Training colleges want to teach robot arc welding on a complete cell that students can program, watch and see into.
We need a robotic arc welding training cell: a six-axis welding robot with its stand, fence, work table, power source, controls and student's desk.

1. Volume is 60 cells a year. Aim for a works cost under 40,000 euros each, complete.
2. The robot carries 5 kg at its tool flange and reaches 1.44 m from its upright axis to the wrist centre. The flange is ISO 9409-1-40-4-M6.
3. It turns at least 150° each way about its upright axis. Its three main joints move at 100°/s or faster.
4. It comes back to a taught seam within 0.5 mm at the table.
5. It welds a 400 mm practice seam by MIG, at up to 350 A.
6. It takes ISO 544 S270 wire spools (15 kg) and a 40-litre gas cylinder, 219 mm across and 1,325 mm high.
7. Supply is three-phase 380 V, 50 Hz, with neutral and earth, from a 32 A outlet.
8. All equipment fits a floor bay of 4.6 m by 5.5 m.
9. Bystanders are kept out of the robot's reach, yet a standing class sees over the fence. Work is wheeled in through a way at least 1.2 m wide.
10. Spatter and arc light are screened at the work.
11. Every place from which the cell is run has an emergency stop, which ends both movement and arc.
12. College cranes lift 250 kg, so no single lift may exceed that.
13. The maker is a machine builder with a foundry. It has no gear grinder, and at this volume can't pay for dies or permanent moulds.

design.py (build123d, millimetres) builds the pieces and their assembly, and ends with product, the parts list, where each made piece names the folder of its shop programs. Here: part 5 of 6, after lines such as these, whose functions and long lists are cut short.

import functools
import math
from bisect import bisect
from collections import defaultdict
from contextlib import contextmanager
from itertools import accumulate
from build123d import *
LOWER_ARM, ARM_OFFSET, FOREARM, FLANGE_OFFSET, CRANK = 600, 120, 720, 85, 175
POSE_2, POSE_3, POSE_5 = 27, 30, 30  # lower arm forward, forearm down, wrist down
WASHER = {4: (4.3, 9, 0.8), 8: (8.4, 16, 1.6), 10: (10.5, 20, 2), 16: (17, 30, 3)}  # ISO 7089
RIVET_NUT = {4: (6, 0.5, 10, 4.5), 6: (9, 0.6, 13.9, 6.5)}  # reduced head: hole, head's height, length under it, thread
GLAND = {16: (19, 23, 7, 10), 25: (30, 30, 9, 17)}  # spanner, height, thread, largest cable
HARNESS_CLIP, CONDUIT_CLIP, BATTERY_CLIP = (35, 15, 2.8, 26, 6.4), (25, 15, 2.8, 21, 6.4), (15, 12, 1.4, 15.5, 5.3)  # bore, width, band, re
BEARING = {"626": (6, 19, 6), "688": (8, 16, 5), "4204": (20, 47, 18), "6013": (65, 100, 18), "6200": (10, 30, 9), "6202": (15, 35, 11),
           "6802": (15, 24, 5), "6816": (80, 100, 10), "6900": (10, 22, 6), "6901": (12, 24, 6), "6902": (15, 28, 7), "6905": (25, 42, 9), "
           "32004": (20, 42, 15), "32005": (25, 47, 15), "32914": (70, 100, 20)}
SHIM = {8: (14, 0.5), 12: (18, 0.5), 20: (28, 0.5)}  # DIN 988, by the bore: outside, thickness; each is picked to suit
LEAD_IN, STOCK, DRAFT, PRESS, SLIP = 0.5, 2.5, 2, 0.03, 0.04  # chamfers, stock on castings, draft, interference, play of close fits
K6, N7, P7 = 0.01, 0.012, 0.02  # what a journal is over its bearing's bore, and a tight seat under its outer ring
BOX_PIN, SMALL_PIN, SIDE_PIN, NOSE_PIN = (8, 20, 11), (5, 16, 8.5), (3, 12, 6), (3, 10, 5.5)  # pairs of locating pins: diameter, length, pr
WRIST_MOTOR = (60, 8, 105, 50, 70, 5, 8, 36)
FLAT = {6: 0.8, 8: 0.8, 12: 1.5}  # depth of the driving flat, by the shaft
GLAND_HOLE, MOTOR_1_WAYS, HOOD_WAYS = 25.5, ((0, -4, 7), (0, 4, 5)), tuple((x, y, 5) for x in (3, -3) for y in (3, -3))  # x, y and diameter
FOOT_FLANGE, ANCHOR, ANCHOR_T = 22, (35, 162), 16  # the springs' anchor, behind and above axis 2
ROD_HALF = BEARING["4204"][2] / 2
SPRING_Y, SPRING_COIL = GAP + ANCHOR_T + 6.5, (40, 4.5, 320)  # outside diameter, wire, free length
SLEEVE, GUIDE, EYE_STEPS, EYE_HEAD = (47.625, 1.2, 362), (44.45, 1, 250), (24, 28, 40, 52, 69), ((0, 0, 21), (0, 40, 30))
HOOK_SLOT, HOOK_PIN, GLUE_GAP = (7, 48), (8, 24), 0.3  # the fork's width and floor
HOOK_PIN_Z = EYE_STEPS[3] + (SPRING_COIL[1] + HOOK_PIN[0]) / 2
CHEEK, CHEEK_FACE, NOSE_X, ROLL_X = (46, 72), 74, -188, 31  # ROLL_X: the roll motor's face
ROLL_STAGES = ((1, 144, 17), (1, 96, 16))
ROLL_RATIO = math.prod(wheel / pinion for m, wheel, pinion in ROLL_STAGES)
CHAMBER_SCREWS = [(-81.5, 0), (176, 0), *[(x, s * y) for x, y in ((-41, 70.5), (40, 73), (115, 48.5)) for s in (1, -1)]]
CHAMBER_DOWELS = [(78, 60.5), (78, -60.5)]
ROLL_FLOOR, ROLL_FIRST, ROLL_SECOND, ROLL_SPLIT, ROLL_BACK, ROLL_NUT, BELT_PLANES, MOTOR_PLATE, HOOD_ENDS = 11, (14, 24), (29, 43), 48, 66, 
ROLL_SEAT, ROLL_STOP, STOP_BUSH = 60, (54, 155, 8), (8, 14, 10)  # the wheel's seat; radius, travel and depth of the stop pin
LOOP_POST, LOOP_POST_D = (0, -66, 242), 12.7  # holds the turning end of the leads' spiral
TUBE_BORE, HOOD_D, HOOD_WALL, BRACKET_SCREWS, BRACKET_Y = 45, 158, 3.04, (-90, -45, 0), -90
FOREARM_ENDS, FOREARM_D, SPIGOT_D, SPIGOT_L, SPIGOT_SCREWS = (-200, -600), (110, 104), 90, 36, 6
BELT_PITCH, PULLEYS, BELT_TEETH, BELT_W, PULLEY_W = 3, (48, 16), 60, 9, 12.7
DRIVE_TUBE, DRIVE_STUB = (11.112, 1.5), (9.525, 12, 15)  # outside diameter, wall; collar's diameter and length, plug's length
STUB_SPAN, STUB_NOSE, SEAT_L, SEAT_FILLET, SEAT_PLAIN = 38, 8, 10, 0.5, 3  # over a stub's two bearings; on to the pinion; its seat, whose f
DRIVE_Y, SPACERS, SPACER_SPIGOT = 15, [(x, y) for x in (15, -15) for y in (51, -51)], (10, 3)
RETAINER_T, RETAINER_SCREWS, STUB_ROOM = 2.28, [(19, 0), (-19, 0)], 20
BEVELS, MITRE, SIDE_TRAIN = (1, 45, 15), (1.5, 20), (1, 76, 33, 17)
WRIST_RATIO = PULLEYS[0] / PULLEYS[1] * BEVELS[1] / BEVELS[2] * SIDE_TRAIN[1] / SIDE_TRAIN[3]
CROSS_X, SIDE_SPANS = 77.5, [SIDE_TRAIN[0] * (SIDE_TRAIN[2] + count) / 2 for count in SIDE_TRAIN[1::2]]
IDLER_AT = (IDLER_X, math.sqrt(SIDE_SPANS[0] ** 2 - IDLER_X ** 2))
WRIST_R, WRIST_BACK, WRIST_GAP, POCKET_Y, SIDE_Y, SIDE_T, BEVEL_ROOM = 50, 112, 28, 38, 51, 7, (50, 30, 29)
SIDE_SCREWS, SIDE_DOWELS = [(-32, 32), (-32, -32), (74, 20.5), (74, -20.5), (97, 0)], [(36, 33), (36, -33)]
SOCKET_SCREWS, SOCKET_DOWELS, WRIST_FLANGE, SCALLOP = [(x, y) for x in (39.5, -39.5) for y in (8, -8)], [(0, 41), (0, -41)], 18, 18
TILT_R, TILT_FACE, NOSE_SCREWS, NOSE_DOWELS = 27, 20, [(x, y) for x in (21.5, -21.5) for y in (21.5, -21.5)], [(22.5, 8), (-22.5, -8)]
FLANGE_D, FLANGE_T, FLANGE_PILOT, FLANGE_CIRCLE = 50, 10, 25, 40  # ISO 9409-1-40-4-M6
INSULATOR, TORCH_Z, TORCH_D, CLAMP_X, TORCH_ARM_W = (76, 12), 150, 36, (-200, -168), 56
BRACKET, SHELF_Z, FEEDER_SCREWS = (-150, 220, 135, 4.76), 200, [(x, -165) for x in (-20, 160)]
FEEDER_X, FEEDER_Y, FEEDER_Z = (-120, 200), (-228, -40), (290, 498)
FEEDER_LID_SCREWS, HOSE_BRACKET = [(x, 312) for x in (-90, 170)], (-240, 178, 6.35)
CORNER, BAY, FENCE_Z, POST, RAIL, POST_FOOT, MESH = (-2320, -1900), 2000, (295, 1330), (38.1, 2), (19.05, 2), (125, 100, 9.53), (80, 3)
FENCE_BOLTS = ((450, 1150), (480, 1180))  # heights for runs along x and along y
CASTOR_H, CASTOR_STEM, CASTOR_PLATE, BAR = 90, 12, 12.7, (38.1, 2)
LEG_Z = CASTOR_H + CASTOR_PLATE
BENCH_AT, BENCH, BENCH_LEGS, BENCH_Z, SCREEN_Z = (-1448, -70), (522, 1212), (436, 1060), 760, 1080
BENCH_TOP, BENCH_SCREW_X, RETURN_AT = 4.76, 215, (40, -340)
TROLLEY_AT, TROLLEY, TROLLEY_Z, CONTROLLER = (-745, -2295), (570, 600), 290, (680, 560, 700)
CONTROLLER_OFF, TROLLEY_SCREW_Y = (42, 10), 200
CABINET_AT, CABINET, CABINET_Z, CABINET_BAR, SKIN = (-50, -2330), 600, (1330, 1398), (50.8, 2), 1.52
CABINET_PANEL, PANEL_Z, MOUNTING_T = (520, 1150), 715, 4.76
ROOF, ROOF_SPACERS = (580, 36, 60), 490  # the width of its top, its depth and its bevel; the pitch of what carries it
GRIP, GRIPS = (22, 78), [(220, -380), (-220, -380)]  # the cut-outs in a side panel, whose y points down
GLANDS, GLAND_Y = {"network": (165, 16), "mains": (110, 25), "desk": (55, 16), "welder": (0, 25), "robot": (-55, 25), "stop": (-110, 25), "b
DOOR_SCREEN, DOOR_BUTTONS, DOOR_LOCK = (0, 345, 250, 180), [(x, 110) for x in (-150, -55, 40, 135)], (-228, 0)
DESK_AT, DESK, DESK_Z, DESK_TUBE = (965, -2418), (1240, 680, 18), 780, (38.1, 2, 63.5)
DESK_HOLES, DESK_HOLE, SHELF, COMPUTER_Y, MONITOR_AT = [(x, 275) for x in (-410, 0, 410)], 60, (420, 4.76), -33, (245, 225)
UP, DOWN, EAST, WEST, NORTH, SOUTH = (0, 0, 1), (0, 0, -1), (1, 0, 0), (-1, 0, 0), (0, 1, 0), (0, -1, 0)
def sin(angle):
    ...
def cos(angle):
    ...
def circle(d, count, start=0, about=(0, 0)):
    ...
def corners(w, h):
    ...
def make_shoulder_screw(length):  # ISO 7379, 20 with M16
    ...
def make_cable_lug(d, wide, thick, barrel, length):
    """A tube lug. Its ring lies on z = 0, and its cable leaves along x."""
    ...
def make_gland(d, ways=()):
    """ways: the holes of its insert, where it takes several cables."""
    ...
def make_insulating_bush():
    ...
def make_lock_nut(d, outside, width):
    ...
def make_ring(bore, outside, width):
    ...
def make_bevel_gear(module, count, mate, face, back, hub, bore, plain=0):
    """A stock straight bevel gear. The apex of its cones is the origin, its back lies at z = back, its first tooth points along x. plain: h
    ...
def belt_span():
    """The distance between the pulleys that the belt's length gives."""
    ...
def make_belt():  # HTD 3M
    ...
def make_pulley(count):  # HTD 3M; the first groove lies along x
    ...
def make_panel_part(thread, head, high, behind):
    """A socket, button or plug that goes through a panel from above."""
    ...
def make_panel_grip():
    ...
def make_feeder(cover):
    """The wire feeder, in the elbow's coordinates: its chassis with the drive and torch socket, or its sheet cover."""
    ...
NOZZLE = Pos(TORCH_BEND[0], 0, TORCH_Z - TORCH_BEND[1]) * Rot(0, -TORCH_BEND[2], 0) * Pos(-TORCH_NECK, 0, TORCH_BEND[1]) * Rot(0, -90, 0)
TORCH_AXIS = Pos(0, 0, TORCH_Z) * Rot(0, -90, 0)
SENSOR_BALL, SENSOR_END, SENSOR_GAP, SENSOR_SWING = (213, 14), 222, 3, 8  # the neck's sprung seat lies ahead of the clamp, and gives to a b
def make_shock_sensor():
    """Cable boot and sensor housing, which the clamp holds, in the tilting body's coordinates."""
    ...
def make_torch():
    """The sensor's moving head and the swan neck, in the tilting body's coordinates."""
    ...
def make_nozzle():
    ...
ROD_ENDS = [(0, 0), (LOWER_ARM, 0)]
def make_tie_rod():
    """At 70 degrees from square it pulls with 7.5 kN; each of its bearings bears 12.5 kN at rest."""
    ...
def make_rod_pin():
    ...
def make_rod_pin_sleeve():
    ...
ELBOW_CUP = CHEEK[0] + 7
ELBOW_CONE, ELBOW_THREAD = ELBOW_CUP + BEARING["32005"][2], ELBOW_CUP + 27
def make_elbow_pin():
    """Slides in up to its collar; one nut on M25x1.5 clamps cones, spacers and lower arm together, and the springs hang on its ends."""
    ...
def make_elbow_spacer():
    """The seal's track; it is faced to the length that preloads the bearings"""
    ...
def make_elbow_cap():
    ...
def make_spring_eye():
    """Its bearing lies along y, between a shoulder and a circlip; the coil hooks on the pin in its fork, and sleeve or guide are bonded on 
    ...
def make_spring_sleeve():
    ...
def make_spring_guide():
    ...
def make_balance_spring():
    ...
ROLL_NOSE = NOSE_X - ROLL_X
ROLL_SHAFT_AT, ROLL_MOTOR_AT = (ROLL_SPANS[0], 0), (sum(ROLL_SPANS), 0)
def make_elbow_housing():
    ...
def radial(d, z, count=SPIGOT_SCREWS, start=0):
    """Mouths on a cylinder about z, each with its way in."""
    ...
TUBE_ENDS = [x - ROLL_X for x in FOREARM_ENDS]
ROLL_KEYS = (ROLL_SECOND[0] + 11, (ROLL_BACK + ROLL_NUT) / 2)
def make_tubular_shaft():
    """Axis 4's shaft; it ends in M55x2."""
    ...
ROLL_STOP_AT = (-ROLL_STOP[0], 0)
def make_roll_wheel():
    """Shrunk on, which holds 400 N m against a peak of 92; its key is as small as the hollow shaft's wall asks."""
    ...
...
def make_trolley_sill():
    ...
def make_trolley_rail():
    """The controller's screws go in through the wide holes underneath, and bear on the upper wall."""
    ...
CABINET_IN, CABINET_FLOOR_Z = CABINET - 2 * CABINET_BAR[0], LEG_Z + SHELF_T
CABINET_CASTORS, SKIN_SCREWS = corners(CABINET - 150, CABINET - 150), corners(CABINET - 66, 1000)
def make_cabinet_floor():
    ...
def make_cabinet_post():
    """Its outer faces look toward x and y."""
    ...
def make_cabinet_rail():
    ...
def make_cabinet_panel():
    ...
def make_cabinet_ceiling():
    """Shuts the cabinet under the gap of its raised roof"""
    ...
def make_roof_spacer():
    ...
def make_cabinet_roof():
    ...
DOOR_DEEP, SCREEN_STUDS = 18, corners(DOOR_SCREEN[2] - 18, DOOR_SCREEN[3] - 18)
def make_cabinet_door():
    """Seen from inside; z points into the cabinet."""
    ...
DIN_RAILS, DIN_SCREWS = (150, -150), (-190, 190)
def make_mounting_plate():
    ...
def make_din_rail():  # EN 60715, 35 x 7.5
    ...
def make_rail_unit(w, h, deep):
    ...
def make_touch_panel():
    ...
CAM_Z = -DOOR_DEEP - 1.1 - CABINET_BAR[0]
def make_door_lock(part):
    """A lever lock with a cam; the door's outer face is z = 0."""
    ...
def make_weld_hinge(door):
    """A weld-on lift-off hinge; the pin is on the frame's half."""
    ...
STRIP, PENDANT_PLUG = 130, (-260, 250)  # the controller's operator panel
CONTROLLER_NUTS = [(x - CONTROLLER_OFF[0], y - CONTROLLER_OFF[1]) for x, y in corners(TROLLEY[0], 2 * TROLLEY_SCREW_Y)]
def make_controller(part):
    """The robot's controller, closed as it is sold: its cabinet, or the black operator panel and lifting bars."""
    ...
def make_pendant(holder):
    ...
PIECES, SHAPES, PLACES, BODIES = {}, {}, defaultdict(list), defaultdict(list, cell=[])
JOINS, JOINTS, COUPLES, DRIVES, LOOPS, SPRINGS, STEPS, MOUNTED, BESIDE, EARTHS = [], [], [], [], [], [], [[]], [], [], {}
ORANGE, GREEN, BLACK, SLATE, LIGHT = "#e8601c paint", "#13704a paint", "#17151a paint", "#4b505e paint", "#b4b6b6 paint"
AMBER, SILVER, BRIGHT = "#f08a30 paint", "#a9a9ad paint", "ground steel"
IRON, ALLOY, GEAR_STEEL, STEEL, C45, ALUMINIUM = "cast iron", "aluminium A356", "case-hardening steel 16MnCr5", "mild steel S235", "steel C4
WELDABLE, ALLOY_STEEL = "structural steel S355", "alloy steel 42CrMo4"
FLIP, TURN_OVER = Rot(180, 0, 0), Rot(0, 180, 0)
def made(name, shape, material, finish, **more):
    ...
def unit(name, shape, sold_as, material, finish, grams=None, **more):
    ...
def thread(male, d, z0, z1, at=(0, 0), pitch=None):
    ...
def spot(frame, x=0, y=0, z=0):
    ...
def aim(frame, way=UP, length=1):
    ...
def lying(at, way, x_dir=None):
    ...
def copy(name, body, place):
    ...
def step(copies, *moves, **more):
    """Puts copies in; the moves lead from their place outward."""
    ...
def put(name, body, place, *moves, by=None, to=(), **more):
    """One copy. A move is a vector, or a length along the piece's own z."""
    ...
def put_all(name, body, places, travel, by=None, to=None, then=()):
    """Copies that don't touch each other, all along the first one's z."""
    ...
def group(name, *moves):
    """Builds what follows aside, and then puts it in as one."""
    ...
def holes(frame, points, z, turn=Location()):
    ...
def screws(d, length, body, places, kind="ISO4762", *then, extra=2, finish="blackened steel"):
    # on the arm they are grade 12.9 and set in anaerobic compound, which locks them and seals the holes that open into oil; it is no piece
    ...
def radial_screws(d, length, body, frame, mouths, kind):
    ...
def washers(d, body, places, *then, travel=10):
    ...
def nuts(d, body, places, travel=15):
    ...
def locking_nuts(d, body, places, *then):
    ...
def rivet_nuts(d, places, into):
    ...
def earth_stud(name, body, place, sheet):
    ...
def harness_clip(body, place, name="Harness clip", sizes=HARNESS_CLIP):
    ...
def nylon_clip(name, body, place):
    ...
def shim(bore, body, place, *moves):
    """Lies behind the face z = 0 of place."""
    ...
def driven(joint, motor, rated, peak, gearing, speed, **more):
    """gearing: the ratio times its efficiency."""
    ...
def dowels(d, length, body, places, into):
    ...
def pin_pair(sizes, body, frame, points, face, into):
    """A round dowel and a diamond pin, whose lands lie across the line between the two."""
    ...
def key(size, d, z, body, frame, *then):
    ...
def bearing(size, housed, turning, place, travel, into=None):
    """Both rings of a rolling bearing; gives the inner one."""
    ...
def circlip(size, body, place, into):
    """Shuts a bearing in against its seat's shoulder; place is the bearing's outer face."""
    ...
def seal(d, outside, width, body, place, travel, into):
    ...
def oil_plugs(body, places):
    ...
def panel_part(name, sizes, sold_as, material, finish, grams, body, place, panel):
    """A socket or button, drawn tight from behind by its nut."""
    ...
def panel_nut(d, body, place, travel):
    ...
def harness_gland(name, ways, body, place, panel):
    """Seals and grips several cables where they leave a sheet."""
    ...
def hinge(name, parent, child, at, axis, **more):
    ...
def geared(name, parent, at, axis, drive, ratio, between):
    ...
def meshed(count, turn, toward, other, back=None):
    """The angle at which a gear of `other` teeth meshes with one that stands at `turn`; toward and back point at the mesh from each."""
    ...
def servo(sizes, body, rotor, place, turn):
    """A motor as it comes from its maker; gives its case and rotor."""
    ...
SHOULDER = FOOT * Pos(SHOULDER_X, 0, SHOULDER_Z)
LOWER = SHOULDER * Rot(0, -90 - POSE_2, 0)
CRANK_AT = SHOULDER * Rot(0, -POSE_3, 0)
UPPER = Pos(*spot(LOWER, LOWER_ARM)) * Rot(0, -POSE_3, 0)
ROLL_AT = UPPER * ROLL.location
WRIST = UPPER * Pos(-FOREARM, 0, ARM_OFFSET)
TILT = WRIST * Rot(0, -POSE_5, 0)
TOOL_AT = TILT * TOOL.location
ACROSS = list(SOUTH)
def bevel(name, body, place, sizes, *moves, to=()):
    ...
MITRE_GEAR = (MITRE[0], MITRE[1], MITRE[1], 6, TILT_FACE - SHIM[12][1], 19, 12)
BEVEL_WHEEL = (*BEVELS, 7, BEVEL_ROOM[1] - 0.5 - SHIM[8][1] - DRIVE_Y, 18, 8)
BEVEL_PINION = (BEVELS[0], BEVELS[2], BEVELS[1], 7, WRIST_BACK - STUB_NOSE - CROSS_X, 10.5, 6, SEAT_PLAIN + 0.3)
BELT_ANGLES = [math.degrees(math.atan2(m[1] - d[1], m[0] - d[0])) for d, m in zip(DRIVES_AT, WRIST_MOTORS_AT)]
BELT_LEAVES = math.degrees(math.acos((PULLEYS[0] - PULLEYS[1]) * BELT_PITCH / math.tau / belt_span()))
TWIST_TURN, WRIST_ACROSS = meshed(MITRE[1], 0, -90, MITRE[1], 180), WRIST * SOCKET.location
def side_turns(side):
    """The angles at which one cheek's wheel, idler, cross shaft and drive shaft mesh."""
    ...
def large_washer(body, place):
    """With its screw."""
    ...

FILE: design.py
def wrist_spacer():
    return unit("Shim ring", make_ring(15.1, 21, 1), "shim ring DIN988 15 x 21 x 1", "spring steel", "steel")


def wrist_output(side, carried, shaft, housing):
    """What is pressed on one cheek's output shaft before it goes in; gives the wheel."""
    frame = WRIST * side_plane(side).location
    at = frame * Rot(0, 0, side_turns(side)[0])
    JOINS.append([bearing("6902", "forearm", carried, frame * Pos(0, 0, POCKET_Y - 7), 30, housing), shaft, "press"])
    put(wrist_spacer(), carried, frame * Pos(0, 0, POCKET_Y), 20)
    key("wrist", 15 + K6, WRIST_KEYS[0], carried, at)
    wheel_ = put(made("Wrist wheel", make_wrist_wheel(), GEAR_STEEL, BRIGHT), carried, at, 20, by="press", to=shaft)
    put(wrist_spacer(), carried, frame * Pos(0, 0, SIDE_Y - 1), 10)
    JOINS.append([bearing("6802", "forearm", carried, frame * Pos(0, 0, SIDE_Y), 10), shaft, "press"])
    return wheel_


def wrist_side(side, name, housing, wheel_):
    """The spur gears and the bevel wheel in one cheek; gives the bevel wheel."""
    frame, spacer, (_, big, idle, small) = WRIST * side_plane(side).location, wrist_spacer(), SIDE_TRAIN
    idler_at, cross_at = (frame * Pos(*centre) * Rot(0, 0, turn) for centre, turn in zip((IDLER_AT, (CROSS_X, 0)), side_turns(side)[1:]))
    crown = bevel("Bevel wheel", name + " cross shaft", cross_at * Pos(0, 0, DRIVE_Y), BEVEL_WHEEL, aim(WRIST, EAST, 70))
    shim(8, name + " cross shaft", cross_at * Pos(0, 0, BEVEL_ROOM[1] - 0.5), 30)
    with group(name + " cross shaft", aim(cross_at, UP, 40)):
        cross = put(made("Cross shaft", make_cross_shaft(), GEAR_STEEL, BRIGHT), name + " cross shaft", cross_at, by="press", to=crown)
        JOINS.append([bearing("6900", "forearm", name + " cross shaft", cross_at * Pos(0, 0, POCKET_Y - 6), -20, housing), cross, "press"])
    with group(name + " idler", aim(frame, UP, 25)):
        idler, width = put(made("Idler gear", make_idler_gear(), GEAR_STEEL, BRIGHT), name + " idler", idler_at), BEARING["6802"][2]
        rings = [bearing("6802", name + " idler", "forearm", idler_at * Pos(0, 0, POCKET_Y + 1), -12, idler)]
        put(spacer, "forearm", idler_at * Pos(0, 0, POCKET_Y + 1 + width), 12)
        rings.append(bearing("6802", name + " idler", "forearm", idler_at * Pos(0, 0, SIDE_Y - 1 - width), 12, idler))
        put(made("Idler axle", make_idler_axle(), ALLOY_STEEL, BRIGHT), "forearm", frame * Pos(*IDLER_AT), -25, by="press", to=rings)
        put(spacer, "forearm", idler_at * Pos(0, 0, SIDE_Y - 1), 12)
    pin_pair(SIDE_PIN, "forearm", frame, SIDE_DOWELS, SIDE_Y, housing)
    with group(name + " cover", aim(frame, UP, 20)):
        cover = put(made("Wrist cover", make_wrist_cover(), ALUMINIUM, ORANGE), "forearm", frame)
        bearing("688", "forearm", name + " cross shaft", frame * Pos(CROSS_X, 0, SIDE_Y), -10, cover)
        put(unit("Wrist plug", make_panel_part(19.2, 32, 2, 1.8), "hole plug 19, head 32", "PA6", "black plastic"), "forearm", frame * Pos(0, 0, SIDE_Y + SIDE_T), 5, by="press", to=cover)
    screws(4, 16, "forearm", holes(frame, SIDE_SCREWS, SIDE_Y + SIDE_T), "ISO10642")
    large_washer("forearm", frame * Pos(*IDLER_AT, SIDE_Y + SIDE_T))
    geared(name + " idler", "forearm", spot(frame, *IDLER_AT), ACROSS, "axis 5" if side > 0 else "twist shaft", -big / idle, [idler, wheel_])
    geared(name + " cross shaft", "forearm", spot(frame, CROSS_X), ACROSS, name + " idler", -idle / small, [cross, idler])
    return crown

def build_wrist():
    """Gives the two bevel wheels."""
    # the wrist and the gears of axis 4 are packed with grease; the bevel wheels and the mitre gears are light k6 fits on flats, against a shim and a shoulder
    hinge("axis 5", "forearm", "tilt", spot(WRIST), ACROSS, range=[-115 - POSE_5, 115 - POSE_5], after={"axis 2": 0, "axis 3": 0, "axis 6": 90})  # the torch stands aside for the last 25 degrees
    hinge("axis 6", "tilt", "tool", spot(WRIST), aim(TOOL_AT), range=[-300, 300], after={"axis 2": 0, "axis 3": 0, "axis 5": -POSE_5})
    housing = put(made("Wrist housing", make_wrist_housing(), ALUMINIUM, ORANGE), "forearm", WRIST)
    twist_at, tilt_at = TILT * side_plane(-1).location * Rot(0, 0, TWIST_TURN), TILT * side_plane(1).location
    with group("tilt body", aim(WRIST, WEST, 100)):
        tilt = put(made("Tilt body", make_tilt_body(), C45, ORANGE), "tilt", TILT)
        pin_pair(NOSE_PIN, "tilt", TOOL_AT, NOSE_DOWELS, TILT_FACE, tilt)
        side_mitre = bevel("Mitre gear", "side mitre", twist_at, MITRE_GEAR, aim(TOOL_AT, UP, 50))
        shim(12, "side mitre", twist_at * Pos(0, 0, TILT_FACE), 12)
        bearing("6902", "tilt", "side mitre", twist_at * Pos(0, 0, TILT_FACE), 12, tilt)
    with group("tilt shaft", (0, 50, 0)):
        wheels = [wrist_output(1, "tilt", put(made("Tilt shaft", make_tilt_shaft(), ALLOY_STEEL, BRIGHT), "tilt", tilt_at, by="press", to=tilt), housing)]
        key("wrist", 15 + K6, WRIST_KEYS[1], "tilt", tilt_at)
    with group("twist shaft", aim(twist_at, UP, 50)):
        wheels.append(wrist_output(-1, "twist shaft", put(made("Twist shaft", make_twist_shaft(), ALLOY_STEEL, BRIGHT), "twist shaft", twist_at), housing))
    with group("nose", aim(TOOL_AT, UP, 40)):
        nose = put(made("Wrist nose", make_wrist_nose(), C45, ORANGE), "tilt", TOOL_AT)
        with group("tool flange", aim(TOOL_AT, UP, 70)):  # a split ring under the flange drives the seal home
            flange = put(made("Tool flange", make_tool_flange(), ALLOY_STEEL, BRIGHT), "tool", TOOL_AT)
            seal(30, 42, 7, "tilt", TOOL_AT * Pos(0, 0, NOSE_END - 0.3) * FLIP, 65, nose)
            JOINS.append([bearing("6905", "tilt", "tool", TOOL_AT * Pos(0, 0, NOSE_END - 17), -55, nose), flange, "press"])
        JOINS.append([bearing("6902", "tilt", "tool", TOOL_AT * Pos(0, 0, TILT_FACE), -16, nose), flange, "press"])
        shim(12, "tool", TOOL_AT * Pos(0, 0, TILT_FACE), -15)
        mitre = bevel("Mitre gear", "tool", TOOL_AT, MITRE_GEAR, -15, to=flange)
        large_washer("tool", TOOL_AT * Pos(0, 0, make_bevel_gear(*MITRE_GEAR).faces().filter_by(Plane.XY).sort_by(Axis.Z)[0].center().Z) * FLIP)
    screws(4, 16, "tilt", holes(TOOL_AT, NOSE_SCREWS, TILT_FACE + 8))
    # the side mitre rides in the tilting body and the twist shaft in the housing; the shaft's flat ties them, so its motor follows axes 5 and 6 together
    geared("side mitre", "tilt", spot(WRIST), ACROSS, "axis 6", -1, [side_mitre, mitre])
    hinge("twist shaft", "forearm", "twist shaft", spot(WRIST), ACROSS)
    LOOPS.append({"between": ["side mitre", "twist shaft"], "at": spot(twist_at, MITRE_GEAR[6] / 2 - FLAT[MITRE_GEAR[6]], 0, TILT_FACE - 4), "axis": ACROSS})
    crowns = [wrist_side(1, "axis 5", housing, wheels[0]), wrist_side(-1, "axis 6", housing, wheels[1])]
    pin_pair(SMALL_PIN, "forearm", WRIST_ACROSS, SOCKET_DOWELS, WRIST_BACK, housing)
    return crowns


def build_drive_shafts():
    """They are pushed in from the front, and the wrist goes on over their pinions."""
    bodies = ["axis 5 drive shaft", "axis 6 drive shaft"]
    places = [WRIST_ACROSS * Pos(*at) * Rot(0, 0, side_turns(side)[3]) for at, side in zip(DRIVES_AT, (1, -1))]
    stubs, pinions = [], []
    for body, place in zip(bodies, places):
        front, rear = (place * Pos(0, 0, z - WRIST_Z) for z in DRIVE_ENDS)
        with group(body, aim(place, DOWN, 800)):  # TIG-welded between centres and straightened to 0.3; it clears the tubular shaft by 1.9
            tube = put(made("Drive tube", make_drive_tube(), WELDABLE, "steel"), body, front * Pos(0, 0, DRIVE_STUB[1]))
            stubs.append(put(made("Pinion stub", make_pinion_stub(), ALLOY_STEEL, BRIGHT), body, front, -20, by="weld", to=tube))
            put(made("Pulley stub", make_pulley_stub(), WELDABLE, BRIGHT), body, rear, 20, by="weld", to=tube)
            for end, travel in ((front * Pos(0, 0, -STUB_SPAN), -30), (front * FLIP, -800)):  # the two shims set the bevel's mesh and take up the bearings' play
                shim(12, body, end * Pos(0, 0, BEARING["6901"][2] + SHIM[12][1]), travel)
                JOINS.append([bearing("6901", "forearm", body, end, travel, "Wrist socket-1"), stubs[-1], "press"])
    put(made("Bearing retainer", make_bearing_retainer(), "galvanised steel DX51D", "zinc steel"), "forearm", WRIST_ACROSS * Pos(0, 0, WRIST_BACK - RETAINER_T), -25)
    screws(4, 10, "forearm", holes(WRIST_ACROSS, RETAINER_SCREWS, WRIST_BACK - RETAINER_T, FLIP), "ISO7380")
    for body, place, stub in zip(bodies, places, stubs):
        pinions.append(bevel("Bevel pinion", body, place * Pos(0, 0, CROSS_X), BEVEL_PINION, -22, to=stub))
    with group("wrist", aim(WRIST_ACROSS, DOWN, 40)):
        crowns = build_wrist()
    for pair, way in ((SOCKET_SCREWS[:2], EAST), (SOCKET_SCREWS[2:], WEST)):
        screws(6, 30, "forearm", holes(WRIST_ACROSS, pair, WRIST_BACK - WRIST_FLANGE, FLIP), "ISO4762", aim(WRIST_ACROSS, way, 100))
    for body, place, side, pair in zip(bodies, places, (1, -1), zip(pinions, crowns)):
        geared(body, "forearm", spot(place), aim(place), body.replace("drive", "cross"), side * BEVELS[1] / BEVELS[2], list(pair))


def wrist_motor_screws(body, face):
    places = holes(face, circle(WRIST_MOTOR[4], 4, 45), -WRIST_MOTOR[1], FLIP)
    washers(4, body, places)
    screws(4, 16, body, [place * Pos(0, 0, WASHER[4][2]) for place in places])


def build_roll():
    (_, big, small), (_, first, motor_teeth) = ROLL_STAGES
    rear, shaft_turn = aim(ROLL_AT), meshed(big, 0, 0, small)
    motor_turn = meshed(first, shaft_turn, 0, motor_teeth)
    hinge("axis 4", "upper arm", "forearm", spot(ROLL_AT), rear, range=[-150, 150])
    housing = put(made("Elbow housing", make_elbow_housing(), ALLOY, ORANGE), "upper arm", UPPER)
    ring = bearing("6013", "upper arm", "forearm", ROLL_AT * Pos(0, 0, ROLL_NOSE + 14), -40, housing)
    seal(80, 100, 10, "upper arm", ROLL_AT * Pos(0, 0, ROLL_NOSE + 1), -20, housing)
    with group("forearm", aim(ROLL_AT, DOWN, 330)):
        tube = put(made("Tubular shaft", make_tubular_shaft(), C45, BRIGHT, threads=[thread(True, 55, ROLL_NUT + 12, ROLL_NUT - 1, pitch=2)]), "forearm", ROLL_AT, by="press", to=ring)
        forearm = put(made("Forearm tube", make_forearm_tube(), ALUMINIUM, ORANGE), "forearm", ROLL_AT, -50, by="press", to=tube)
        radial_screws(6, 20, "forearm", ROLL_AT, radial(FOREARM_D[0], TUBE_ENDS[0] - SPIGOT_L / 2), "ISO10642")
        put(made("Wrist socket", make_wrist_socket(), ALUMINIUM, ORANGE), "forearm", WRIST_ACROSS, -50, by="press", to=forearm)
        radial_screws(6, 16, "forearm", ROLL_AT, radial(FOREARM_D[1], TUBE_ENDS[1] + SPIGOT_L / 2), "ISO10642")
    at = ROLL_AT * Pos(*ROLL_SHAFT_AT) * Rot(0, 0, shaft_turn)
    with group("axis 4 pinion shaft", aim(at, UP, 60)):
        shaft = put(made("Roll pinion shaft", make_roll_pinion_shaft(), GEAR_STEEL, BRIGHT), "axis 4 pinion shaft", at)
        key("small", 12 + PRESS, sum(ROLL_FIRST) / 2, "axis 4 pinion shaft", at)
        first_wheel = put(made("Roll first wheel", make_roll_first_wheel(), GEAR_STEEL, BRIGHT), "axis 4 pinion shaft", at, -25, by="press", to=shaft)
        JOINS.append([bearing("6900", "upper arm", "axis 4 pinion shaft", ROLL_AT * Pos(*ROLL_SHAFT_AT, ROLL_FLOOR - 6), -12), shaft, "press"])
    key("roll", ROLL_SEAT + 2 * PRESS, ROLL_KEYS[0], "forearm", ROLL_AT, aim(ROLL_AT, UP, 70))
    with group("roll wheel", aim(ROLL_AT, UP, 80)):
        output, stop = put(made("Roll wheel", make_roll_wheel(), GEAR_STEEL, BRIGHT), "forearm", ROLL_AT, by="press", to=tube), ROLL_AT * Pos(*ROLL_STOP_AT, ROLL_SPLIT + ROLL_STOP[2] - 1)
        (pin,), (bore, outside, length) = dowels(STOP_BUSH[0], 24, "forearm", [stop * Pos(0, 0, -24)], output), STOP_BUSH
        put(unit("Stop bush", make_ring(bore - 0.2, outside, length), f"polyurethane bush {bore} x {outside} x {length}", "TPU", "black rubber"), "forearm", stop * Pos(0, 0, -length), 12, by="press", to=pin)
    face, at = ROLL_AT * Pos(*ROLL_MOTOR_AT), ROLL_AT * Pos(*ROLL_MOTOR_AT) * Rot(0, 0, motor_turn)
    with group("axis 4 rotor", aim(face, DOWN, 45)):
        motor = servo(WRIST_MOTOR, "upper arm", "axis 4 rotor", face * Rot(0, 0, -90), motor_turn + 90)
        pinion = put(made("Roll motor pinion", make_roll_motor_pinion(), GEAR_STEEL, BRIGHT), "axis 4 rotor", at, 30, by="press", to=motor[1])
        screws(3, 4, "axis 4 rotor", [at * lying((WRIST_MOTOR[6] / 2 - FLAT[WRIST_MOTOR[6]] + 4, 0, ROLL_FIRST[1] + 6), EAST)], "ISO4026")
    wrist_motor_screws("upper arm", face)
    pin_pair(SMALL_PIN, "upper arm", ROLL_AT, CHAMBER_DOWELS, ROLL_SPLIT, housing)
    with group("roll cover", aim(ROLL_AT, UP, 60)):
        cover = put(made("Roll cover", make_roll_cover(), ALUMINIUM, ORANGE), "upper arm", ROLL_AT)
        bearing("6900", "upper arm", "axis 4 pinion shaft", ROLL_AT * Pos(*ROLL_SHAFT_AT, ROLL_SPLIT + 6) * TURN_OVER, 60, cover)
        JOINS.append([bearing("6911", "upper arm", "forearm", ROLL_AT * Pos(0, 0, ROLL_BACK - 13), 30, cover), tube, "press"])
    screws(5, 20, "upper arm", holes(ROLL_AT, CHAMBER_SCREWS, ROLL_SPLIT + 10))
    oil_plugs("upper arm", [ROLL_AT * Pos(ROLL_MOTOR_AT[0] + 8, 0, ROLL_SPLIT + 10)])
    key("carrier", 55 + K6, ROLL_KEYS[1], "forearm", ROLL_AT, aim(ROLL_AT, UP, 30))
    put(made("Drive carrier", make_drive_carrier(), STEEL, "blackened steel"), "forearm", ROLL_AT, 40)
    put(unit("Lock nut KMK11", make_lock_nut(55, 75, 13), "slotted nut with locking insert KMK11, M55x2", "steel", "blackened steel", threads=[thread(False, 55, 0, 13, pitch=2)]), "forearm", ROLL_AT * Pos(0, 0, ROLL_NUT), 20)
    geared("axis 4 pinion shaft", "upper arm", spot(ROLL_AT, *ROLL_SHAFT_AT), rear, "axis 4", -big / small, [shaft, output])
    geared("axis 4 rotor", "upper arm", spot(face), rear, "axis 4 pinion shaft", -first / motor_teeth, [pinion, first_wheel])
    driven("axis 4", motor, 0.64, 1.9, 0.95 * ROLL_RATIO, 280)


def build_upper_arm():
    build_roll()
    build_drive_shafts()
    pulley = lambda count, **more: unit(f"Pulley {count}", make_pulley(count), f"timing pulley HTD 3M, {count} teeth, 9 mm belt, bore 8 with flat", "aluminium", "aluminium", **more)
    belt = unit("Timing belt", make_belt(), f"timing belt round-tooth 3 mm, 9 wide, endless, {BELT_TEETH * BELT_PITCH} long, {BELT_TEETH} teeth", "rubber", "black rubber", 3.5, flexible=True)
    names, large, belts, land = ("axis 5", "axis 6"), [], [], WRIST_MOTOR[6] / 2 - FLAT[WRIST_MOTOR[6]]
    for name, side, at, z, angle in zip(names, (1, -1), DRIVES_AT, BELT_PLANES, BELT_ANGLES):  # the front belt goes on before the rear pulley, and comes off after it
        place, tapped_hole = ROLL_AT * Pos(*at, z) * Rot(0, 0, side_turns(side)[3]), {**thread(False, 4, 0, 0), "from": [land, 0, 0], "to": [22, 0, 0]}
        with group(name + " pulley", aim(place, UP, 45)):
            large.append(put(pulley(PULLEYS[0], threads=[tapped_hole]), name + " drive shaft", place))
            screws(4, 8, name + " drive shaft", [place * lying((land + 8, 0, 0), EAST)], "ISO4026", extra=14)
        belts.append(put(belt, "forearm", ROLL_AT * Pos(*at, z) * Rot(0, 0, angle), in_place="wound"))
    put_all(made("Drive spacer", make_drive_spacer(), ALUMINIUM, "aluminium"), "forearm", holes(ROLL_AT, SPACERS, 0), 60)
    with group("motor plate", aim(ROLL_AT, UP, 60)):
        plate = put(made("Motor plate", make_motor_plate(), ALUMINIUM, "aluminium"), "forearm", ROLL_AT)
        for name, at in zip(names, DRIVES_AT):
            bearing("626", "forearm", name + " drive shaft", ROLL_AT * Pos(*at, MOTOR_PLATE[0] - 1), -12, plate)
        put(made("Lead post", make_lead_post(), ALUMINIUM, "aluminium"), "forearm", ROLL_AT * Pos(*LOOP_POST[:2]), 20)
        screws(6, 20, "forearm", holes(ROLL_AT, [LOOP_POST[:2]], MOTOR_PLATE[0], FLIP))
    screws(6, 65, "forearm", holes(ROLL_AT, SPACERS, MOTOR_PLATE[1]))
    for k, name in enumerate(names):
        run = belt_span() * sin(BELT_LEAVES) / BELT_PITCH
        groove, plugs = BELT_ANGLES[k] + BELT_LEAVES + (run - 0.5) * 360 / PULLEYS[1], 90 - 180 * k
        face = ROLL_AT * Pos(*WRIST_MOTORS_AT[k], MOTOR_PLATE[1]) * FLIP
        with group(name + " motor", aim(ROLL_AT, UP, 45)):  # it goes in off centre, takes its belt on the pulley and is drawn outward
            motor = servo(WRIST_MOTOR, "forearm", name + " rotor", face * Rot(0, 0, plugs), -groove - plugs)
            small = put(pulley(PULLEYS[1]), name + " rotor", face * Pos(0, 0, MOTOR_PLATE[1] - BELT_PLANES[k]) * Rot(0, 0, -groove), 30, by="glue", to=motor[1])
        wrist_motor_screws("forearm", face)
        driven(name, motor, 0.64, 1.9, 0.88 * WRIST_RATIO, 280, **({"with": "axis 5"} if k else {}))
        hinge(name + " rotor", "forearm", name + " rotor", spot(ROLL_AT, *WRIST_MOTORS_AT[k]), aim(ROLL_AT))
        COUPLES.append({"follows": name + " rotor", "drive": name + " drive shaft", "between": [small, large[k]], "belt": belts[k]})
    nylon_clip("Lead clip", "forearm", ROLL_AT * Pos(*LOOP_POST) * Rot(0, 0, -90) * Pos(-BATTERY_CLIP[3], 0))
    screws(5, 10, "forearm", [ROLL_AT * Pos(*LOOP_POST) * Pos(0, 0, 2.8)], "ISO7380")
    with group("hood", aim(ROLL_AT, UP, 220)):
        put(made("Motor hood", make_motor_hood(), "aluminium 3003-H14", ORANGE), "upper arm", ROLL_AT)
        harness_gland("Hood gland", HOOD_WAYS, "upper arm", ROLL_AT * Pos(0, 0, HOOD_ENDS[1]), HOOD_WALL)
    radial_screws(4, 12, "upper arm", ROLL_AT, radial(HOOD_D, ROLL_BACK + 3.5, 3, 60), "ISO7380")
    harness_clip("upper arm", UPPER * lying((BRACKET_SCREWS[2], -BRACKET_Y, ARM_OFFSET - CONDUIT_CLIP[3]), NORTH, UP), "Conduit clip", CONDUIT_CLIP)


def spring_eye(body, place):
    eye = put(made("Spring eye", make_spring_eye(), C45, ORANGE), body, place)
    dowels(*HOOK_PIN, body, [place * lying((0, -HOOK_PIN[1] / 2, HOOK_PIN_Z), NORTH)], eye)
    return eye


def build_linkage():
    hinge("elbow", "lower arm", "upper arm", spot(UPPER), ACROSS)
    hinge("tie rod", "crank", "tie rod", spot(CRANK_AT, CRANK), ACROSS)
    LOOPS.append({"between": ["tie rod", "upper arm"], "at": spot(UPPER, CRANK), "axis": ACROSS})
    with group("upper arm", aim(UPPER, UP, 150)):
        build_upper_arm()
        sides = [UPPER * side_plane(side).location for side in (1, -1)]
        for frame in sides:
            seal(30, 40, 7, "upper arm", frame * Pos(0, 0, CHEEK[0] - 0.2), 40, "Elbow housing-1")
    for frame in sides:
        put(made("Elbow spacer", make_elbow_spacer(), ALLOY_STEEL, BRIGHT), "lower arm", frame, 40)
        bearing("32005", "upper arm", "lower arm", frame * Pos(0, 0, ELBOW_CUP), 30, "Elbow housing-1")
    put(made("Elbow pin", make_elbow_pin(), ALLOY_STEEL, BRIGHT, threads=[thread(True, 25, -ELBOW_THREAD, 1 - ELBOW_CONE, pitch=1.5)]), "lower arm", sides[0], 220)
    put(unit("Lock nut KMK5", make_lock_nut(25, 38, 9), "slotted nut with locking insert KMK5, M25x1.5", "steel", "blackened steel", threads=[thread(False, 25, 0, 9, pitch=1.5)]), "lower arm", sides[1] * Pos(0, 0, ELBOW_CONE), 55)
    for frame in sides:
        put(made("Elbow cap", make_elbow_cap(), ALUMINIUM, ORANGE), "upper arm", frame, 55, by="press", to="Elbow housing-1")
    rod_at, top = lying(spot(CRANK_AT, CRANK), NORTH, aim(LOWER, EAST)), sides[0] * Pos(CRANK, 0)
    with group("tie rod", (0, 8, 0), aim(CRANK_AT, (cos(20), 0, -sin(20)), 150)):
        rod = put(made("Tie rod", make_tie_rod(), ALLOY, ORANGE), "tie rod", rod_at)
        for body, at in zip(("crank", "upper arm"), ROD_ENDS):
            bearing("4204", "tie rod", body, rod_at * Pos(*at, -ROD_HALF), 25, rod)
            circlip("4204", "tie rod", rod_at * Pos(*at, ROD_HALF), rod)
    head = rod_at * Pos(0, 0, ROD_HALF + SHIM[20][1])
    shim(20, "crank", head, 10)  # keeps the pin's head off the bearing's seal
    put(unit("Crank pin", make_shoulder_screw(30), "shoulder screw 20 x 30, M16, ISO 7379, 12.9", "steel", "blackened steel", threads=[thread(True, 16, -30, -52)]), "crank", head, 55)
    put(made("Rod pin", make_rod_pin(), ALLOY_STEEL, "blackened steel"), "upper arm", top, -160, by="press", to="Elbow housing-1")
    put(made("Rod pin sleeve", make_rod_pin_sleeve(), C45, "blackened steel"), "upper arm", top, 80)
    screws(10, 25, "upper arm", [top * Pos(0, 0, CHEEK_FACE + 6)], "ISO7380")
    # with 5 kg and the welding gear, axis 2 holds up to 330 N m; the two springs, 1.8 N/mm each, leave 230 of it to the motor
    for side, name in ((-1, "near spring"), (1, "far spring")):
        high, low = Vector(spot(UPPER, y=side * SPRING_Y)), Vector(spot(SHOULDER, ANCHOR[0], side * SPRING_Y, ANCHOR[1]))
        ends = [lying(a, b - a, (b - a).cross(Vector(0, -side, 0))) for a, b in ((high, low), (low, high))]
        pivots, half = [lying(p, (0, side, 0)) for p in (high, low)], BEARING["6200"][2] / 2
        washers(10, "shoulder", [pivots[1] * Pos(0, 0, -half - 2)])
        with group(name, (0, side * 60, 0)):
            upper = spring_eye(name + " sleeve", ends[0])
            coil = put(made("Balance spring", make_balance_spring(), "spring steel", "blackened steel"), name + " sleeve", ends[0] * Pos(0, 0, EYE_STEPS[3]), 40)
            put(made("Spring sleeve", make_spring_sleeve(), STEEL, ORANGE), name + " sleeve", ends[0] * Pos(0, 0, EYE_STEPS[1]), 420, by="glue", to=upper)
            guide = put(made("Spring guide", make_spring_guide(), STEEL, ORANGE), name + " guide", ends[1] * Pos(0, 0, EYE_STEPS[2]), -260)
            with group(name + " anchor", aim(ends[1], DOWN, 50)):
                lower = spring_eye(name + " guide", ends[1])
            JOINS.append([lower, guide, "glue"])
            for pivot, housed, carrier, into in zip(pivots, (" sleeve", " guide"), ("lower arm", "shoulder"), (upper, lower)):
                bearing("6200", name + housed, carrier, pivot * Pos(0, 0, -half), 20, into)
                circlip("6200", name + housed, pivot * Pos(0, 0, half), into)
        for pivot, carrier in zip(pivots, ("lower arm", "shoulder")):
            screws(10, 25, carrier, [pivot * Pos(0, 0, half)])
        hinge(name, "lower arm", name + " sleeve", list(high), ACROSS)
        JOINTS.append({"name": name + " stroke", "type": "slide", "on": name + " sleeve", "moves": name + " guide", "at": list(low), "axis": aim(ends[0]), "range": [-52, 120]})
        LOOPS.append({"between": [name + " guide", "shoulder"], "at": list(low), "axis": ACROSS})
        SPRINGS.append({"copy": coil, "from": [name + " sleeve", spot(ends[0], z=EYE_STEPS[3])], "to": [name + " guide", spot(ends[1], z=EYE_STEPS[3])]})


def build_welding_gear():
    face = FLANGE_OFFSET + INSULATOR[1]
    dowels(6, 14, "tool", [TOOL_AT * Pos(FLANGE_CIRCLE / 2, 0, FLANGE_OFFSET - 7)], "Tool flange-1")
    insulator = put(made("Torch insulator", make_torch_insulator(), "phenolic laminate", "black plastic"), "tool", TOOL_AT, 30)
    dowels(6, 16, "tool", [TOOL_AT * Pos(-FLANGE_CIRCLE / 2, 0, face - 7)], insulator)
    put(made("Torch arm", make_torch_arm(), ALUMINIUM, "aluminium"), "tool", TILT, aim(TOOL_AT, UP, 30))
    put_all(unit("Insulating bush", make_insulating_bush(), "glass-epoxy insulating bush for M6, 8 x 11.5, collar 12 x 2", "FR4", "green plastic"), "tool", holes(TOOL_AT, circle(FLANGE_CIRCLE, 4, 45), face + 12), 14)
    screws(6, 35, "tool", holes(TOOL_AT, circle(FLANGE_CIRCLE, 4, 45), face + 14))
    # a blow on the nozzle tips the neck out of its seat and opens the contact: 29 N at the tip, which is 14 N m at the wrist
    sold_as = "air-cooled robot MIG torch, 350 A, with a 30 degree neck on a spring-seated shock sensor that trips at 8 N m, 24 V"
    sensor, torch = (copy(unit("Shock sensor", make_shock_sensor(), sold_as, "aluminium", "black rubber", 550), "tool", TILT),
                     copy(unit("Torch", make_torch(), sold_as, "copper", "black rubber", 550), "torch", TILT))
    step([sensor, torch, copy(unit("Gas nozzle", make_nozzle(), sold_as, "brass", "brass", 90), "torch", TILT * NOZZLE)], aim(TILT, UP, 60))
    JOINTS.append({"name": "torch", "type": "ball", "on": "tool", "moves": "torch", "at": spot(TILT * TORCH_AXIS, z=SENSOR_BALL[0]), "axis": aim(TILT, WEST),
                   "range": {way: [-SENSOR_SWING, SENSOR_SWING] for way in ("tilt", "lean", "turn")}, "holds_by": [torch, sensor]})
    put(made("Torch clamp", make_torch_clamp(), ALUMINIUM, "aluminium"), "tool", TILT, 30, by="clamp", to=sensor)
    screws(5, 35, "tool", holes(TILT, CLAMP_SCREWS, TORCH_Z + 24.5))
    put(made("Feeder bracket", make_feeder_bracket(), STEEL, BLACK), "upper arm", UPPER, (0, -40, 0))
    screws(8, 20, "upper arm", [UPPER * lying((x, BRACKET_Y - BRACKET[3], ARM_OFFSET), SOUTH) for x in BRACKET_SCREWS])
    put(made("Hose bracket", make_hose_bracket(), STEEL, ORANGE), "upper arm", UPPER * lying((0, HOSE_BRACKET[2] - BRACKET_Y, 0), SOUTH, EAST), -30)
    screws(8, 20, "upper arm", [UPPER * lying((x, HOSE_BRACKET[2] - BRACKET_Y, ARM_OFFSET), NORTH) for x in BRACKET_SCREWS[:2]])
    lid = [lying((x, FEEDER_Y[0], z), SOUTH) for x, z in FEEDER_LID_SCREWS]
    tapped_holes = [thread(False, 8, SHELF_Z, SHELF_Z + 18, at) for at in FEEDER_SCREWS] + [{**thread(False, 4, 0, 0), "from": spot(at, z=-2), "to": spot(at, z=-14)} for at in lid]
    sold_as = "four-roll wire feeder for robots, 24 V 80 W, with insulated drive, gas valve and Euro socket"
    step([copy(unit("Wire feeder", make_feeder(False), sold_as, "steel", "#33343e paint", 6200, threads=tapped_holes), "upper arm", UPPER),
          copy(unit("Feeder cover", make_feeder(True), sold_as, "steel", "#ee6f35 paint", 1300), "upper arm", UPPER)], aim(UPPER, UP, 100))
    screws(4, 10, "upper arm", [UPPER * at for at in lid], "ISO7380")
    screws(8, 20, "upper arm", holes(UPPER, FEEDER_SCREWS, SHELF_Z - BRACKET[3], FLIP))


def tube_plug(place, tube):
    put(unit("Tube plug", make_tube_plug(BAR), "ribbed tube plug for 38.1 square tube", "LDPE", "grey plastic"), "cell", place, 20, by="press", to=tube)


def build_fence():
    posts = [(i, j) for i in range(3) for j in range(3) if (i, j) != (1, 1)]
    runs = [(i, j, 0) for i in (0, 1) for j in (0, 2)] + [(0, 0, 1), (0, 1, 1), (2, 1, 1)]  # the way in is at the front of the right side
    at = lambda i, j, turn=0: Pos(CORNER[0] + i * BAY, CORNER[1] + j * BAY) * Rot(0, 0, 90 * turn)
    for i, j in posts:
        foot = put(made("Post foot", make_post_foot(), WELDABLE, SILVER), "cell", at(i, j), 20)
        MOUNTED.append(foot)
        tube_plug(at(i, j) * Pos(0, 0, FENCE_Z[1]), put(made("Fence post", make_fence_post(), WELDABLE, SILVER), "cell", at(i, j) * Pos(0, 0, POST_FOOT[2]), 50, by="weld", to=foot))
    edge = (POST[0] + RAIL[0]) / 2
    for k, run in enumerate(runs):
        frame = at(*run)
        with group(f"fence panel {k + 1}", aim(frame, NORTH, 80)):
            stiles = put_all(made("Panel stile", make_panel_stile(), WELDABLE, GREEN), "cell", holes(frame, [(edge, 0), (BAY - edge, 0)], FENCE_Z[0]), 10)
            rails = [put(made("Panel rail", make_panel_rail(), WELDABLE, GREEN), "cell", frame * lying((edge + RAIL[0] / 2, 0, z), EAST, NORTH), aim(frame, NORTH, 50), by="weld", to=stiles)
                     for z in (FENCE_Z[0] + RAIL[0] / 2, FENCE_Z[1] - RAIL[0] / 2)]
            put(unit("Fence mesh", make_mesh(), "welded steel wire mesh 80 x 80 x 3, cut to size", STEEL, GREEN, 2600), "cell", frame * lying((BAY / 2, RAIL[0] / 2, sum(FENCE_Z) / 2), NORTH, EAST), 30, by="weld", to=rails + stiles)
    for turn in (0, 1):
        for i, j in posts:
            ahead, behind = (i, j, turn) in runs, (i - 1 + turn, j - turn, turn) in runs
            if ahead or behind:
                way, both, away = 1 if ahead else -1, ahead and behind, aim(at(i, j, turn), SOUTH, 100)
                stack, washer = POST[0] + RAIL[0] * (1 + both), WASHER[8][2]
                heads = [at(i, j, turn) * lying((way * (POST[0] / 2 + RAIL[0]), 0, z), (way, 0, 0)) for z in FENCE_BOLTS[turn]]
                tails = [head * Pos(0, 0, -stack) * FLIP for head in heads]
                sleeve = made(f"{'Long' if both else 'Short'} fence sleeve", fence_sleeve(1 + both), STEEL, "zinc steel")
                put_all(sleeve, "cell", [head * Pos(0, 0, -stack) for head in heads], stack + 2, then=[away])
                for ends in (heads, tails):
                    washers(8, "cell", ends, away, travel=4)
                screws(8, 90 if both else 70, "cell", [head * Pos(0, 0, washer) for head in heads], "ISO4762", away)
                locking_nuts(8, "cell", [tail * Pos(0, 0, washer) for tail in tails], away)


def castors(frame, points):
    sold_as = "braked swivel castor, 65 polyurethane wheel, M10 x 12 stem, 80 kg"
    for place in holes(frame, points, 0, Rot(0, 0, -100)):
        step([copy(unit("Castor fork", make_castor(False), sold_as, "steel", "zinc steel", 260, threads=[thread(True, 10, CASTOR_H, CASTOR_H + CASTOR_STEM)]), "cell", place),
              copy(unit("Castor wheel", make_castor(True), sold_as, "TPU", "#5a1e20 plastic", 90), "cell", place)], (0, 0, -20))


def welder_of(frame, material, finish):
    """Gives a function that welds one more member into a frame."""
    def weld(name, shape, place, to=(), way=UP):
        return put(made(name, shape, material, finish), "cell", frame * place, *([aim(frame, way, 60)] if to else []), by="weld", to=to)
    return weld

WORK_TOP = Pos(*BENCH_AT, BENCH_Z + RIVET_NUT[6][1])
RETURN_LUG = WORK_TOP * lying((*RETURN_AT, 0), DOWN, SOUTH)


def build_table():
    frame, half = Pos(*BENCH_AT), BAR[0] / 2
    weld, legs_at, posts_at = welder_of(frame, "aluminium 6063-T6", "aluminium"), corners(*BENCH_LEGS), corners(*BENCH)
    along = lambda x, span, z: lying((x, half - span / 2, z), NORTH, EAST)
    across = lambda y, span, z: lying((half - span / 2, y, z), EAST, NORTH)
    posts = put_all(made("Table upright", make_table_upright(), "aluminium 6063-T6", "aluminium"), "cell", holes(frame, posts_at, BENCH_TOP_Z), 10)
    longs = [weld("Table long rail", make_table_long_rail(), along(posts_at[k][0], BENCH[1], BENCH_Z - half), [posts[k], posts[3 - k]], DOWN) for k in (0, 1)]
    ends = [weld("Table cross rail", make_table_cross_rail(), across(posts_at[k][1], BENCH[0], BENCH_Z - half), posts[k:k + 2], DOWN) for k in (0, 2)]
    bearers = [weld("Table bearer", make_table_bearer(), across(y, BENCH[0], BENCH_Z - half), longs, DOWN) for y in BEARER_YS]
    legs = [weld("Table leg", make_table_leg(), Pos(x, y, LEG_Z), bearers[y < 0], DOWN) for x, y in legs_at]
    for z in BENCH_RAILS_Z:
        for k in (0, 1):
            weld("Table long brace", make_table_long_brace(), along(legs_at[k][0], BENCH_LEGS[1], z), [legs[k], legs[3 - k]], (1 - 2 * k, 0, 0))
            weld("Table cross brace", make_table_cross_brace(), across(legs_at[2 * k][1], BENCH_LEGS[0], z), legs[2 * k:2 * k + 2], (0, 1 - 2 * k, 0))
    for at, leg in zip(legs_at, legs):
        put(made("Table castor plate", make_castor_plate(), ALUMINIUM, "aluminium"), "cell", frame * Pos(*at, CASTOR_H), -30, by="weld", to=leg)
    weld("Table long rail", make_table_long_rail(), along(-BENCH[0] / 2, BENCH[1], SCREEN_Z - half), posts[1:3])
    for k in (0, 2):
        weld("Table cross rail", make_table_cross_rail(), across(posts_at[k][1], BENCH[0], SCREEN_Z - half), posts[k:k + 2])
    for at, post in zip(posts_at, posts):
        tube_plug(frame * Pos(*at, SCREEN_Z), post)
    rivet_nuts(6, holes(frame, BENCH_SCREWS, BENCH_Z), [bearer for bearer in bearers for _ in range(2)])
    put(made("Table top", make_table_top(), STEEL, "steel"), "cell", WORK_TOP, 400)
    screws(6, 20, "cell", holes(WORK_TOP, BENCH_SCREWS, BENCH_TOP), "ISO7380")
    middle, tint = BENCH_Z + SCREEN_H / 2, "#14142c plastic"  # the screens are laid on elastic acrylic tape
    put(made("Long screen", make_long_screen(), "PC", "#4a4c58 plastic"), "cell", frame * lying((-BENCH[0] / 2, 0, middle), WEST, NORTH), 50, by="glue", to=[longs[1], *posts[1:3]])
    for k, way in ((0, NORTH), (2, SOUTH)):
        put(made("End screen", make_end_screen(), "PC", tint), "cell", frame * lying((0, posts_at[k][1], middle), way, EAST), 50, by="glue", to=[ends[k // 2], *posts[k:k + 2]])
    castors(frame, legs_at)


def build_return_terminal():
    screws(10, 20, "cell", holes(WORK_TOP, [RETURN_AT], BENCH_TOP), "ISO7380")
    put(unit("Return lug", make_cable_lug(10, 22, 3, 14, 52), "copper cable lug, 50 mm2, M10", "copper", "tin"), "cell", RETURN_LUG, 20)
    washers(10, "cell", [RETURN_LUG * Pos(0, 0, 3)], travel=20)
    nuts(10, "cell", [RETURN_LUG * Pos(0, 0, 3 + WASHER[10][2])])


def build_trolley():
    frame, low = Pos(*TROLLEY_AT), LEG_Z + SHELF_T
    shelf = put(made("Trolley shelf", make_trolley_shelf(), STEEL, "#e87018 paint"), "cell", frame * Pos(0, 0, LEG_Z))
    weld = welder_of(frame, STEEL, BLACK)
    put_all(made("Trolley castor plate", make_castor_plate(), STEEL, "#e87018 paint"), "cell", holes(frame, TROLLEY_LEGS, CASTOR_H), -30, "weld", shelf)
    posts = [weld("Trolley post", make_trolley_post(), Pos(x, y, low), shelf) for x, y in TROLLEY_LEGS]
    for k in (0, 1):
        weld("Trolley sill", make_trolley_sill(), lying((TROLLEY_LEGS[k][0], (BAR[0] - TROLLEY[1]) / 2, low + BAR[0] / 2), NORTH, EAST), [shelf, posts[k], posts[3 - k]], (1 - 2 * k, 0, 0))
        weld("Trolley rail", make_trolley_rail(), lying((TROLLEY_LEGS[k][0], -(TROLLEY[1] + BAR[0]) / 2, TROLLEY_Z - BAR[0] / 2), NORTH, EAST), [posts[k], posts[3 - k]])
    castors(frame, TROLLEY_LEGS)


CONTROLLER_AT = Pos(*TROLLEY_AT, TROLLEY_Z) * Pos(*CONTROLLER_OFF)


def build_controller():
    w, d, h = CONTROLLER
    sold_as = "robot controller, 3 x 380 V 4 kVA, with six drives, 24 V supply, fieldbus, safety contactors and emergency stop"
    part = lambda name, shape, finish, grams, place=Location(): copy(unit(name, shape, sold_as, "steel", finish, grams), "cell", CONTROLLER_AT * place)
    parts = [part("Controller", make_controller("cabinet"), "#aeb0b8 paint", 145000), part("Controller panel", make_controller("panel"), BLACK, 2500), part("Controller handle", make_controller("handle"), "black plastic", 200),
             part("Controller stop button", make_panel_part(20, 40, 26, 0.1), "red plastic", 50, lying(((STRIP - w) / 2, -d / 2 - 4.1, h - 170), SOUTH)),
             *(part("Controller lifting bar", make_controller("bar"), BLACK, 900, Pos(x, -50, h) * Rot(0, 0, 180 * (x < 0))) for x in (22 - w / 2, w / 2 - 22))]
    step(parts, (0, 0, 100))
    PIECES["Controller"]["threads"] = [thread(False, 8, 0, 16, at) for at in CONTROLLER_NUTS]
    for side in (1, -1):
        screws(8, 16, "cell", holes(CONTROLLER_AT, [at for at in CONTROLLER_NUTS if side * at[0] > 0], -BAR[1], FLIP), "ISO4762", (side * 100, 0, 0), extra=44)
    at, sold_as = CONTROLLER_AT * Pos(-75, -130, h), "teach pendant with joystick, touch screen, enabling switch and emergency stop, in its holder"
    holder = copy(unit("Pendant holder", make_pendant(True), sold_as, "ABS", "black plastic", 700), "cell", at)
    step([holder, copy(unit("Teach pendant", make_pendant(False), sold_as, "ABS", "#4a4c58 plastic", 1000), "cell", at)], (0, 0, 100))
    JOINS.append([holder, parts[0], "rests"])


RAIL_UNITS = {  # rail, place along it, sizes, grams
    "PLC": (0, -80, (150, 100, 80), 600, "PLC, 24 V, 24 inputs and 16 outputs, with fieldbus and Ethernet"),
    "Safety relay": (0, 70, (45, 100, 115), 300, "two-channel safety relay, 24 V, 3 contacts 6 A"),
    "Robot breaker": (1, -160, (54, 85, 75), 350, "circuit breaker, 3 x 400 V 16 A"),
    "Welder breaker": (1, -100, (54, 85, 75), 350, "circuit breaker, 3 x 400 V 25 A"),
    "Control breaker": (1, -53, (36, 85, 75), 220, "residual current circuit breaker, 230 V 6 A 30 mA"),
    "Main breaker": (1, 11, (72, 85, 75), 460, "circuit breaker with lockable isolator, 3 + N x 400 V 32 A"),
    "Power supply": (1, 95, (63, 125, 113), 700, "fused power supply 230 V to 24 V 5 A, short-circuit proof"),
    "Earth block": (1, 165, (50, 60, 48), 160, "earth terminal block, ten ways of 6 mm2")}


def build_cabinet():
    frame, half = Pos(*CABINET_AT), (CABINET - CABINET_BAR[0]) / 2
    weld, turns = welder_of(frame, STEEL, SLATE), [Rot(0, 0, 90 * k) for k in range(4)]
    floor = weld("Cabinet floor", make_cabinet_floor(), Pos(0, 0, LEG_Z))
    put_all(made("Cabinet castor plate", make_castor_plate(), STEEL, SLATE), "cell", holes(frame, CABINET_CASTORS, CASTOR_H), -30, "weld", floor)
    posts = [weld("Cabinet post", make_cabinet_post(), turn * Pos(half, half, CABINET_FLOOR_Z), floor) for turn in turns]
    back = frame * lying((0, CABINET_IN / 2, 800), SOUTH, EAST)
    plate = put(made("Mounting plate", make_mounting_plate(), STEEL, SLATE), "cell", back, (0, -20, 0), (0, 0, 1100), by="weld", to=posts[:2])
    for z in (CABINET_FLOOR_Z + CABINET_BAR[0] / 2, CABINET_Z[0] - CABINET_BAR[0] / 2):
        rails = [weld("Cabinet rail", make_cabinet_rail(), turn * lying((-CABINET_IN / 2, half, z), EAST, NORTH), [posts[k], posts[(k + 1) % 4]], aim(turn, NORTH)) for k, turn in enumerate(turns)]
    ceiling = put(made("Cabinet ceiling", make_cabinet_ceiling(), "steel DC01", SLATE), "cell", frame * Pos(0, 0, CABINET_Z[0]), 80, by="weld", to=rails)
    spacers = [weld("Roof spacer", make_roof_spacer(), Pos(x, y, CABINET_Z[0] + SKIN), ceiling) for x, y in corners(ROOF_SPACERS, ROOF_SPACERS)]
    put(made("Cabinet roof", make_cabinet_roof(), "steel DC01", "#8d97ac paint"), "cell", frame * Pos(0, 0, CABINET_Z[1] + SKIN) * FLIP, -80, by="weld", to=spacers)
    door_at = frame * lying((0, -CABINET / 2 - 1 - DOOR_DEEP, PANEL_Z), NORTH, EAST)
    front, pins = door_at * FLIP, [frame * Pos(CABINET_PANEL[0] / 2 + 8, -CABINET / 2 - 9, PANEL_Z + z) for z in (-400, 400)]
    for pin in pins:
        put(unit("Hinge pin half", make_weld_hinge(False), "weld-on lift-off hinge 12 x 80", STEEL, SLATE), "cell", pin, (0, -20, 0), by="weld", to=posts[3])
    earth_stud("frame", "cell", back * Pos(170, -330, MOUNTING_T) * Rot(0, 0, 90), plate)
    for x, d in GLANDS.values():
        name = unit(f"Cable gland M{d}", make_gland(d), f"cable gland M{d} x 1.5, cable up to {GLAND[d][3]} mm, nylon, IP68", "PA6", "light grey plastic", threads=[thread(True, d, 0, -GLAND[d][2], pitch=1.5)])
        put(name, "cell", frame * Pos(x, GLAND_Y, CABINET_FLOOR_Z), 80, (0, -600, 0))
    for k, z in enumerate(DIN_RAILS):
        rail = put(unit("DIN rail", make_din_rail(), "DIN rail 35 x 7.5, 420 long", "steel", "zinc steel"), "cell", back * Pos(0, z, MOUNTING_T), 30)
        screws(4, 6, "cell", holes(back, [(x, z) for x in DIN_SCREWS], MOUNTING_T + 1), "ISO7380")
        for name, (row, x, sizes, grams, sold_as) in RAIL_UNITS.items():
            if row == k:
                put(unit(name, make_rail_unit(*sizes), sold_as + ", for DIN rail", "PC V0", "light grey plastic", grams), "cell", back * Pos(x, z, MOUNTING_T), 30, by="snap", to=rail)
    with group("door", (0, 0, 26), (0, -150, 0)):
        door = put(made("Cabinet door", make_cabinet_door(), "steel DC01", LIGHT), "door", door_at)
        for pin in pins:
            put(unit("Hinge socket half", make_weld_hinge(True), "weld-on lift-off hinge 12 x 80", STEEL, LIGHT), "door", pin, (20, 0, 0), by="weld", to=door)
        earth_stud("door", "door", door_at * Pos(160, 250, SKIN), door)
        at = front * Pos(*DOOR_SCREEN[:2])
        put(unit("Touch panel", make_touch_panel(), "10 inch touch panel, 24 V, with four M4 studs", "ABS", "#46444c plastic", 900, threads=[thread(True, 4, 0, -10, p) for p in SCREEN_STUDS]), "door", at, 45)
        nuts(4, "door", holes(at, SCREEN_STUDS, -SKIN, FLIP), 45)
        for at, name, colour, head in zip(DOOR_BUTTONS, ("Reset button", "Start button", "Stop button", "Emergency stop"), ("#d88a20", "#1d8060", "#9a2028", "#f0282c"), (29, 29, 29, 40)):
            panel_part(name, (22, head, head - 15, 45), f"{name.lower()} for a 22 mm hole, 24 V, two contacts", "PA6", colour + " plastic", 60, "door", front * Pos(*at), SKIN)
        at, sold_as = front * Pos(*DOOR_LOCK), "lever lock with cam for cabinet doors"
        step([copy(unit("Door lock", make_door_lock("case"), sold_as, "zinc", BLACK, threads=[thread(True, 22, 0, -30, pitch=1)]), "door", at),
              copy(unit("Door handle", make_door_lock("handle"), sold_as, "zinc", BLACK, threads=[thread(False, 5, CAM_Z - 3.8, CAM_Z + 8)]), "door handle", at)], aim(at, UP, 80))
        panel_nut(22, "door", at * Pos(0, 0, -SKIN) * FLIP, 80)
    put(unit("Door cam", make_door_lock("cam"), "cam 38 long, 7 square", "steel", "zinc steel"), "door handle", at, aim(at, DOWN, 10), (800, 0, 0))
    screws(5, 10, "door handle", [at * Pos(0, 0, CAM_Z - 4) * FLIP], "ISO7380", (800, 0, 0))
    for k, name in ((3, "right panel"), (0, "rear panel"), (1, "left panel")):
        side = frame * turns[k] * lying((0, CABINET / 2, PANEL_Z), NORTH, EAST)
        rivet_nuts(4, holes(side, SKIN_SCREWS, 0), [posts[(k + (x < 0)) % 4] for x, _ in SKIN_SCREWS])
        side *= Pos(0, 0, RIVET_NUT[4][1])
        with group(name, aim(side, UP, 30)):
            panel = put(made("Cabinet panel", make_cabinet_panel(), "steel DC01", LIGHT), "cell", side)
            earth_stud(name, "cell", side * Pos(0, 470) * FLIP * Rot(0, 0, 90), panel)
            put_all(unit("Panel grip", make_panel_grip(), f"recessed grip for a {GRIP[0]} x {GRIP[1]} cut-out", "ABS", "black plastic"), "cell", holes(side, GRIPS, SKIN), 15, "press", panel)
        screws(4, 12, "cell", holes(side, SKIN_SCREWS, SKIN), "ISO7380")
    castors(frame, CABINET_CASTORS)
    hinge("door", "cell", "door", spot(pins[0]), list(UP), range=[0, 115], after={"door handle": 90}, lifts_off=True, holds_by="hand")
    hinge("door handle", "door", "door handle", spot(at), list(SOUTH), range=[0, 90], holds_by=["Door handle-1", "Door lock-1"])


MONITOR = Pos(*MONITOR_AT, DESK_Z) * Rot(0, 0, -8)
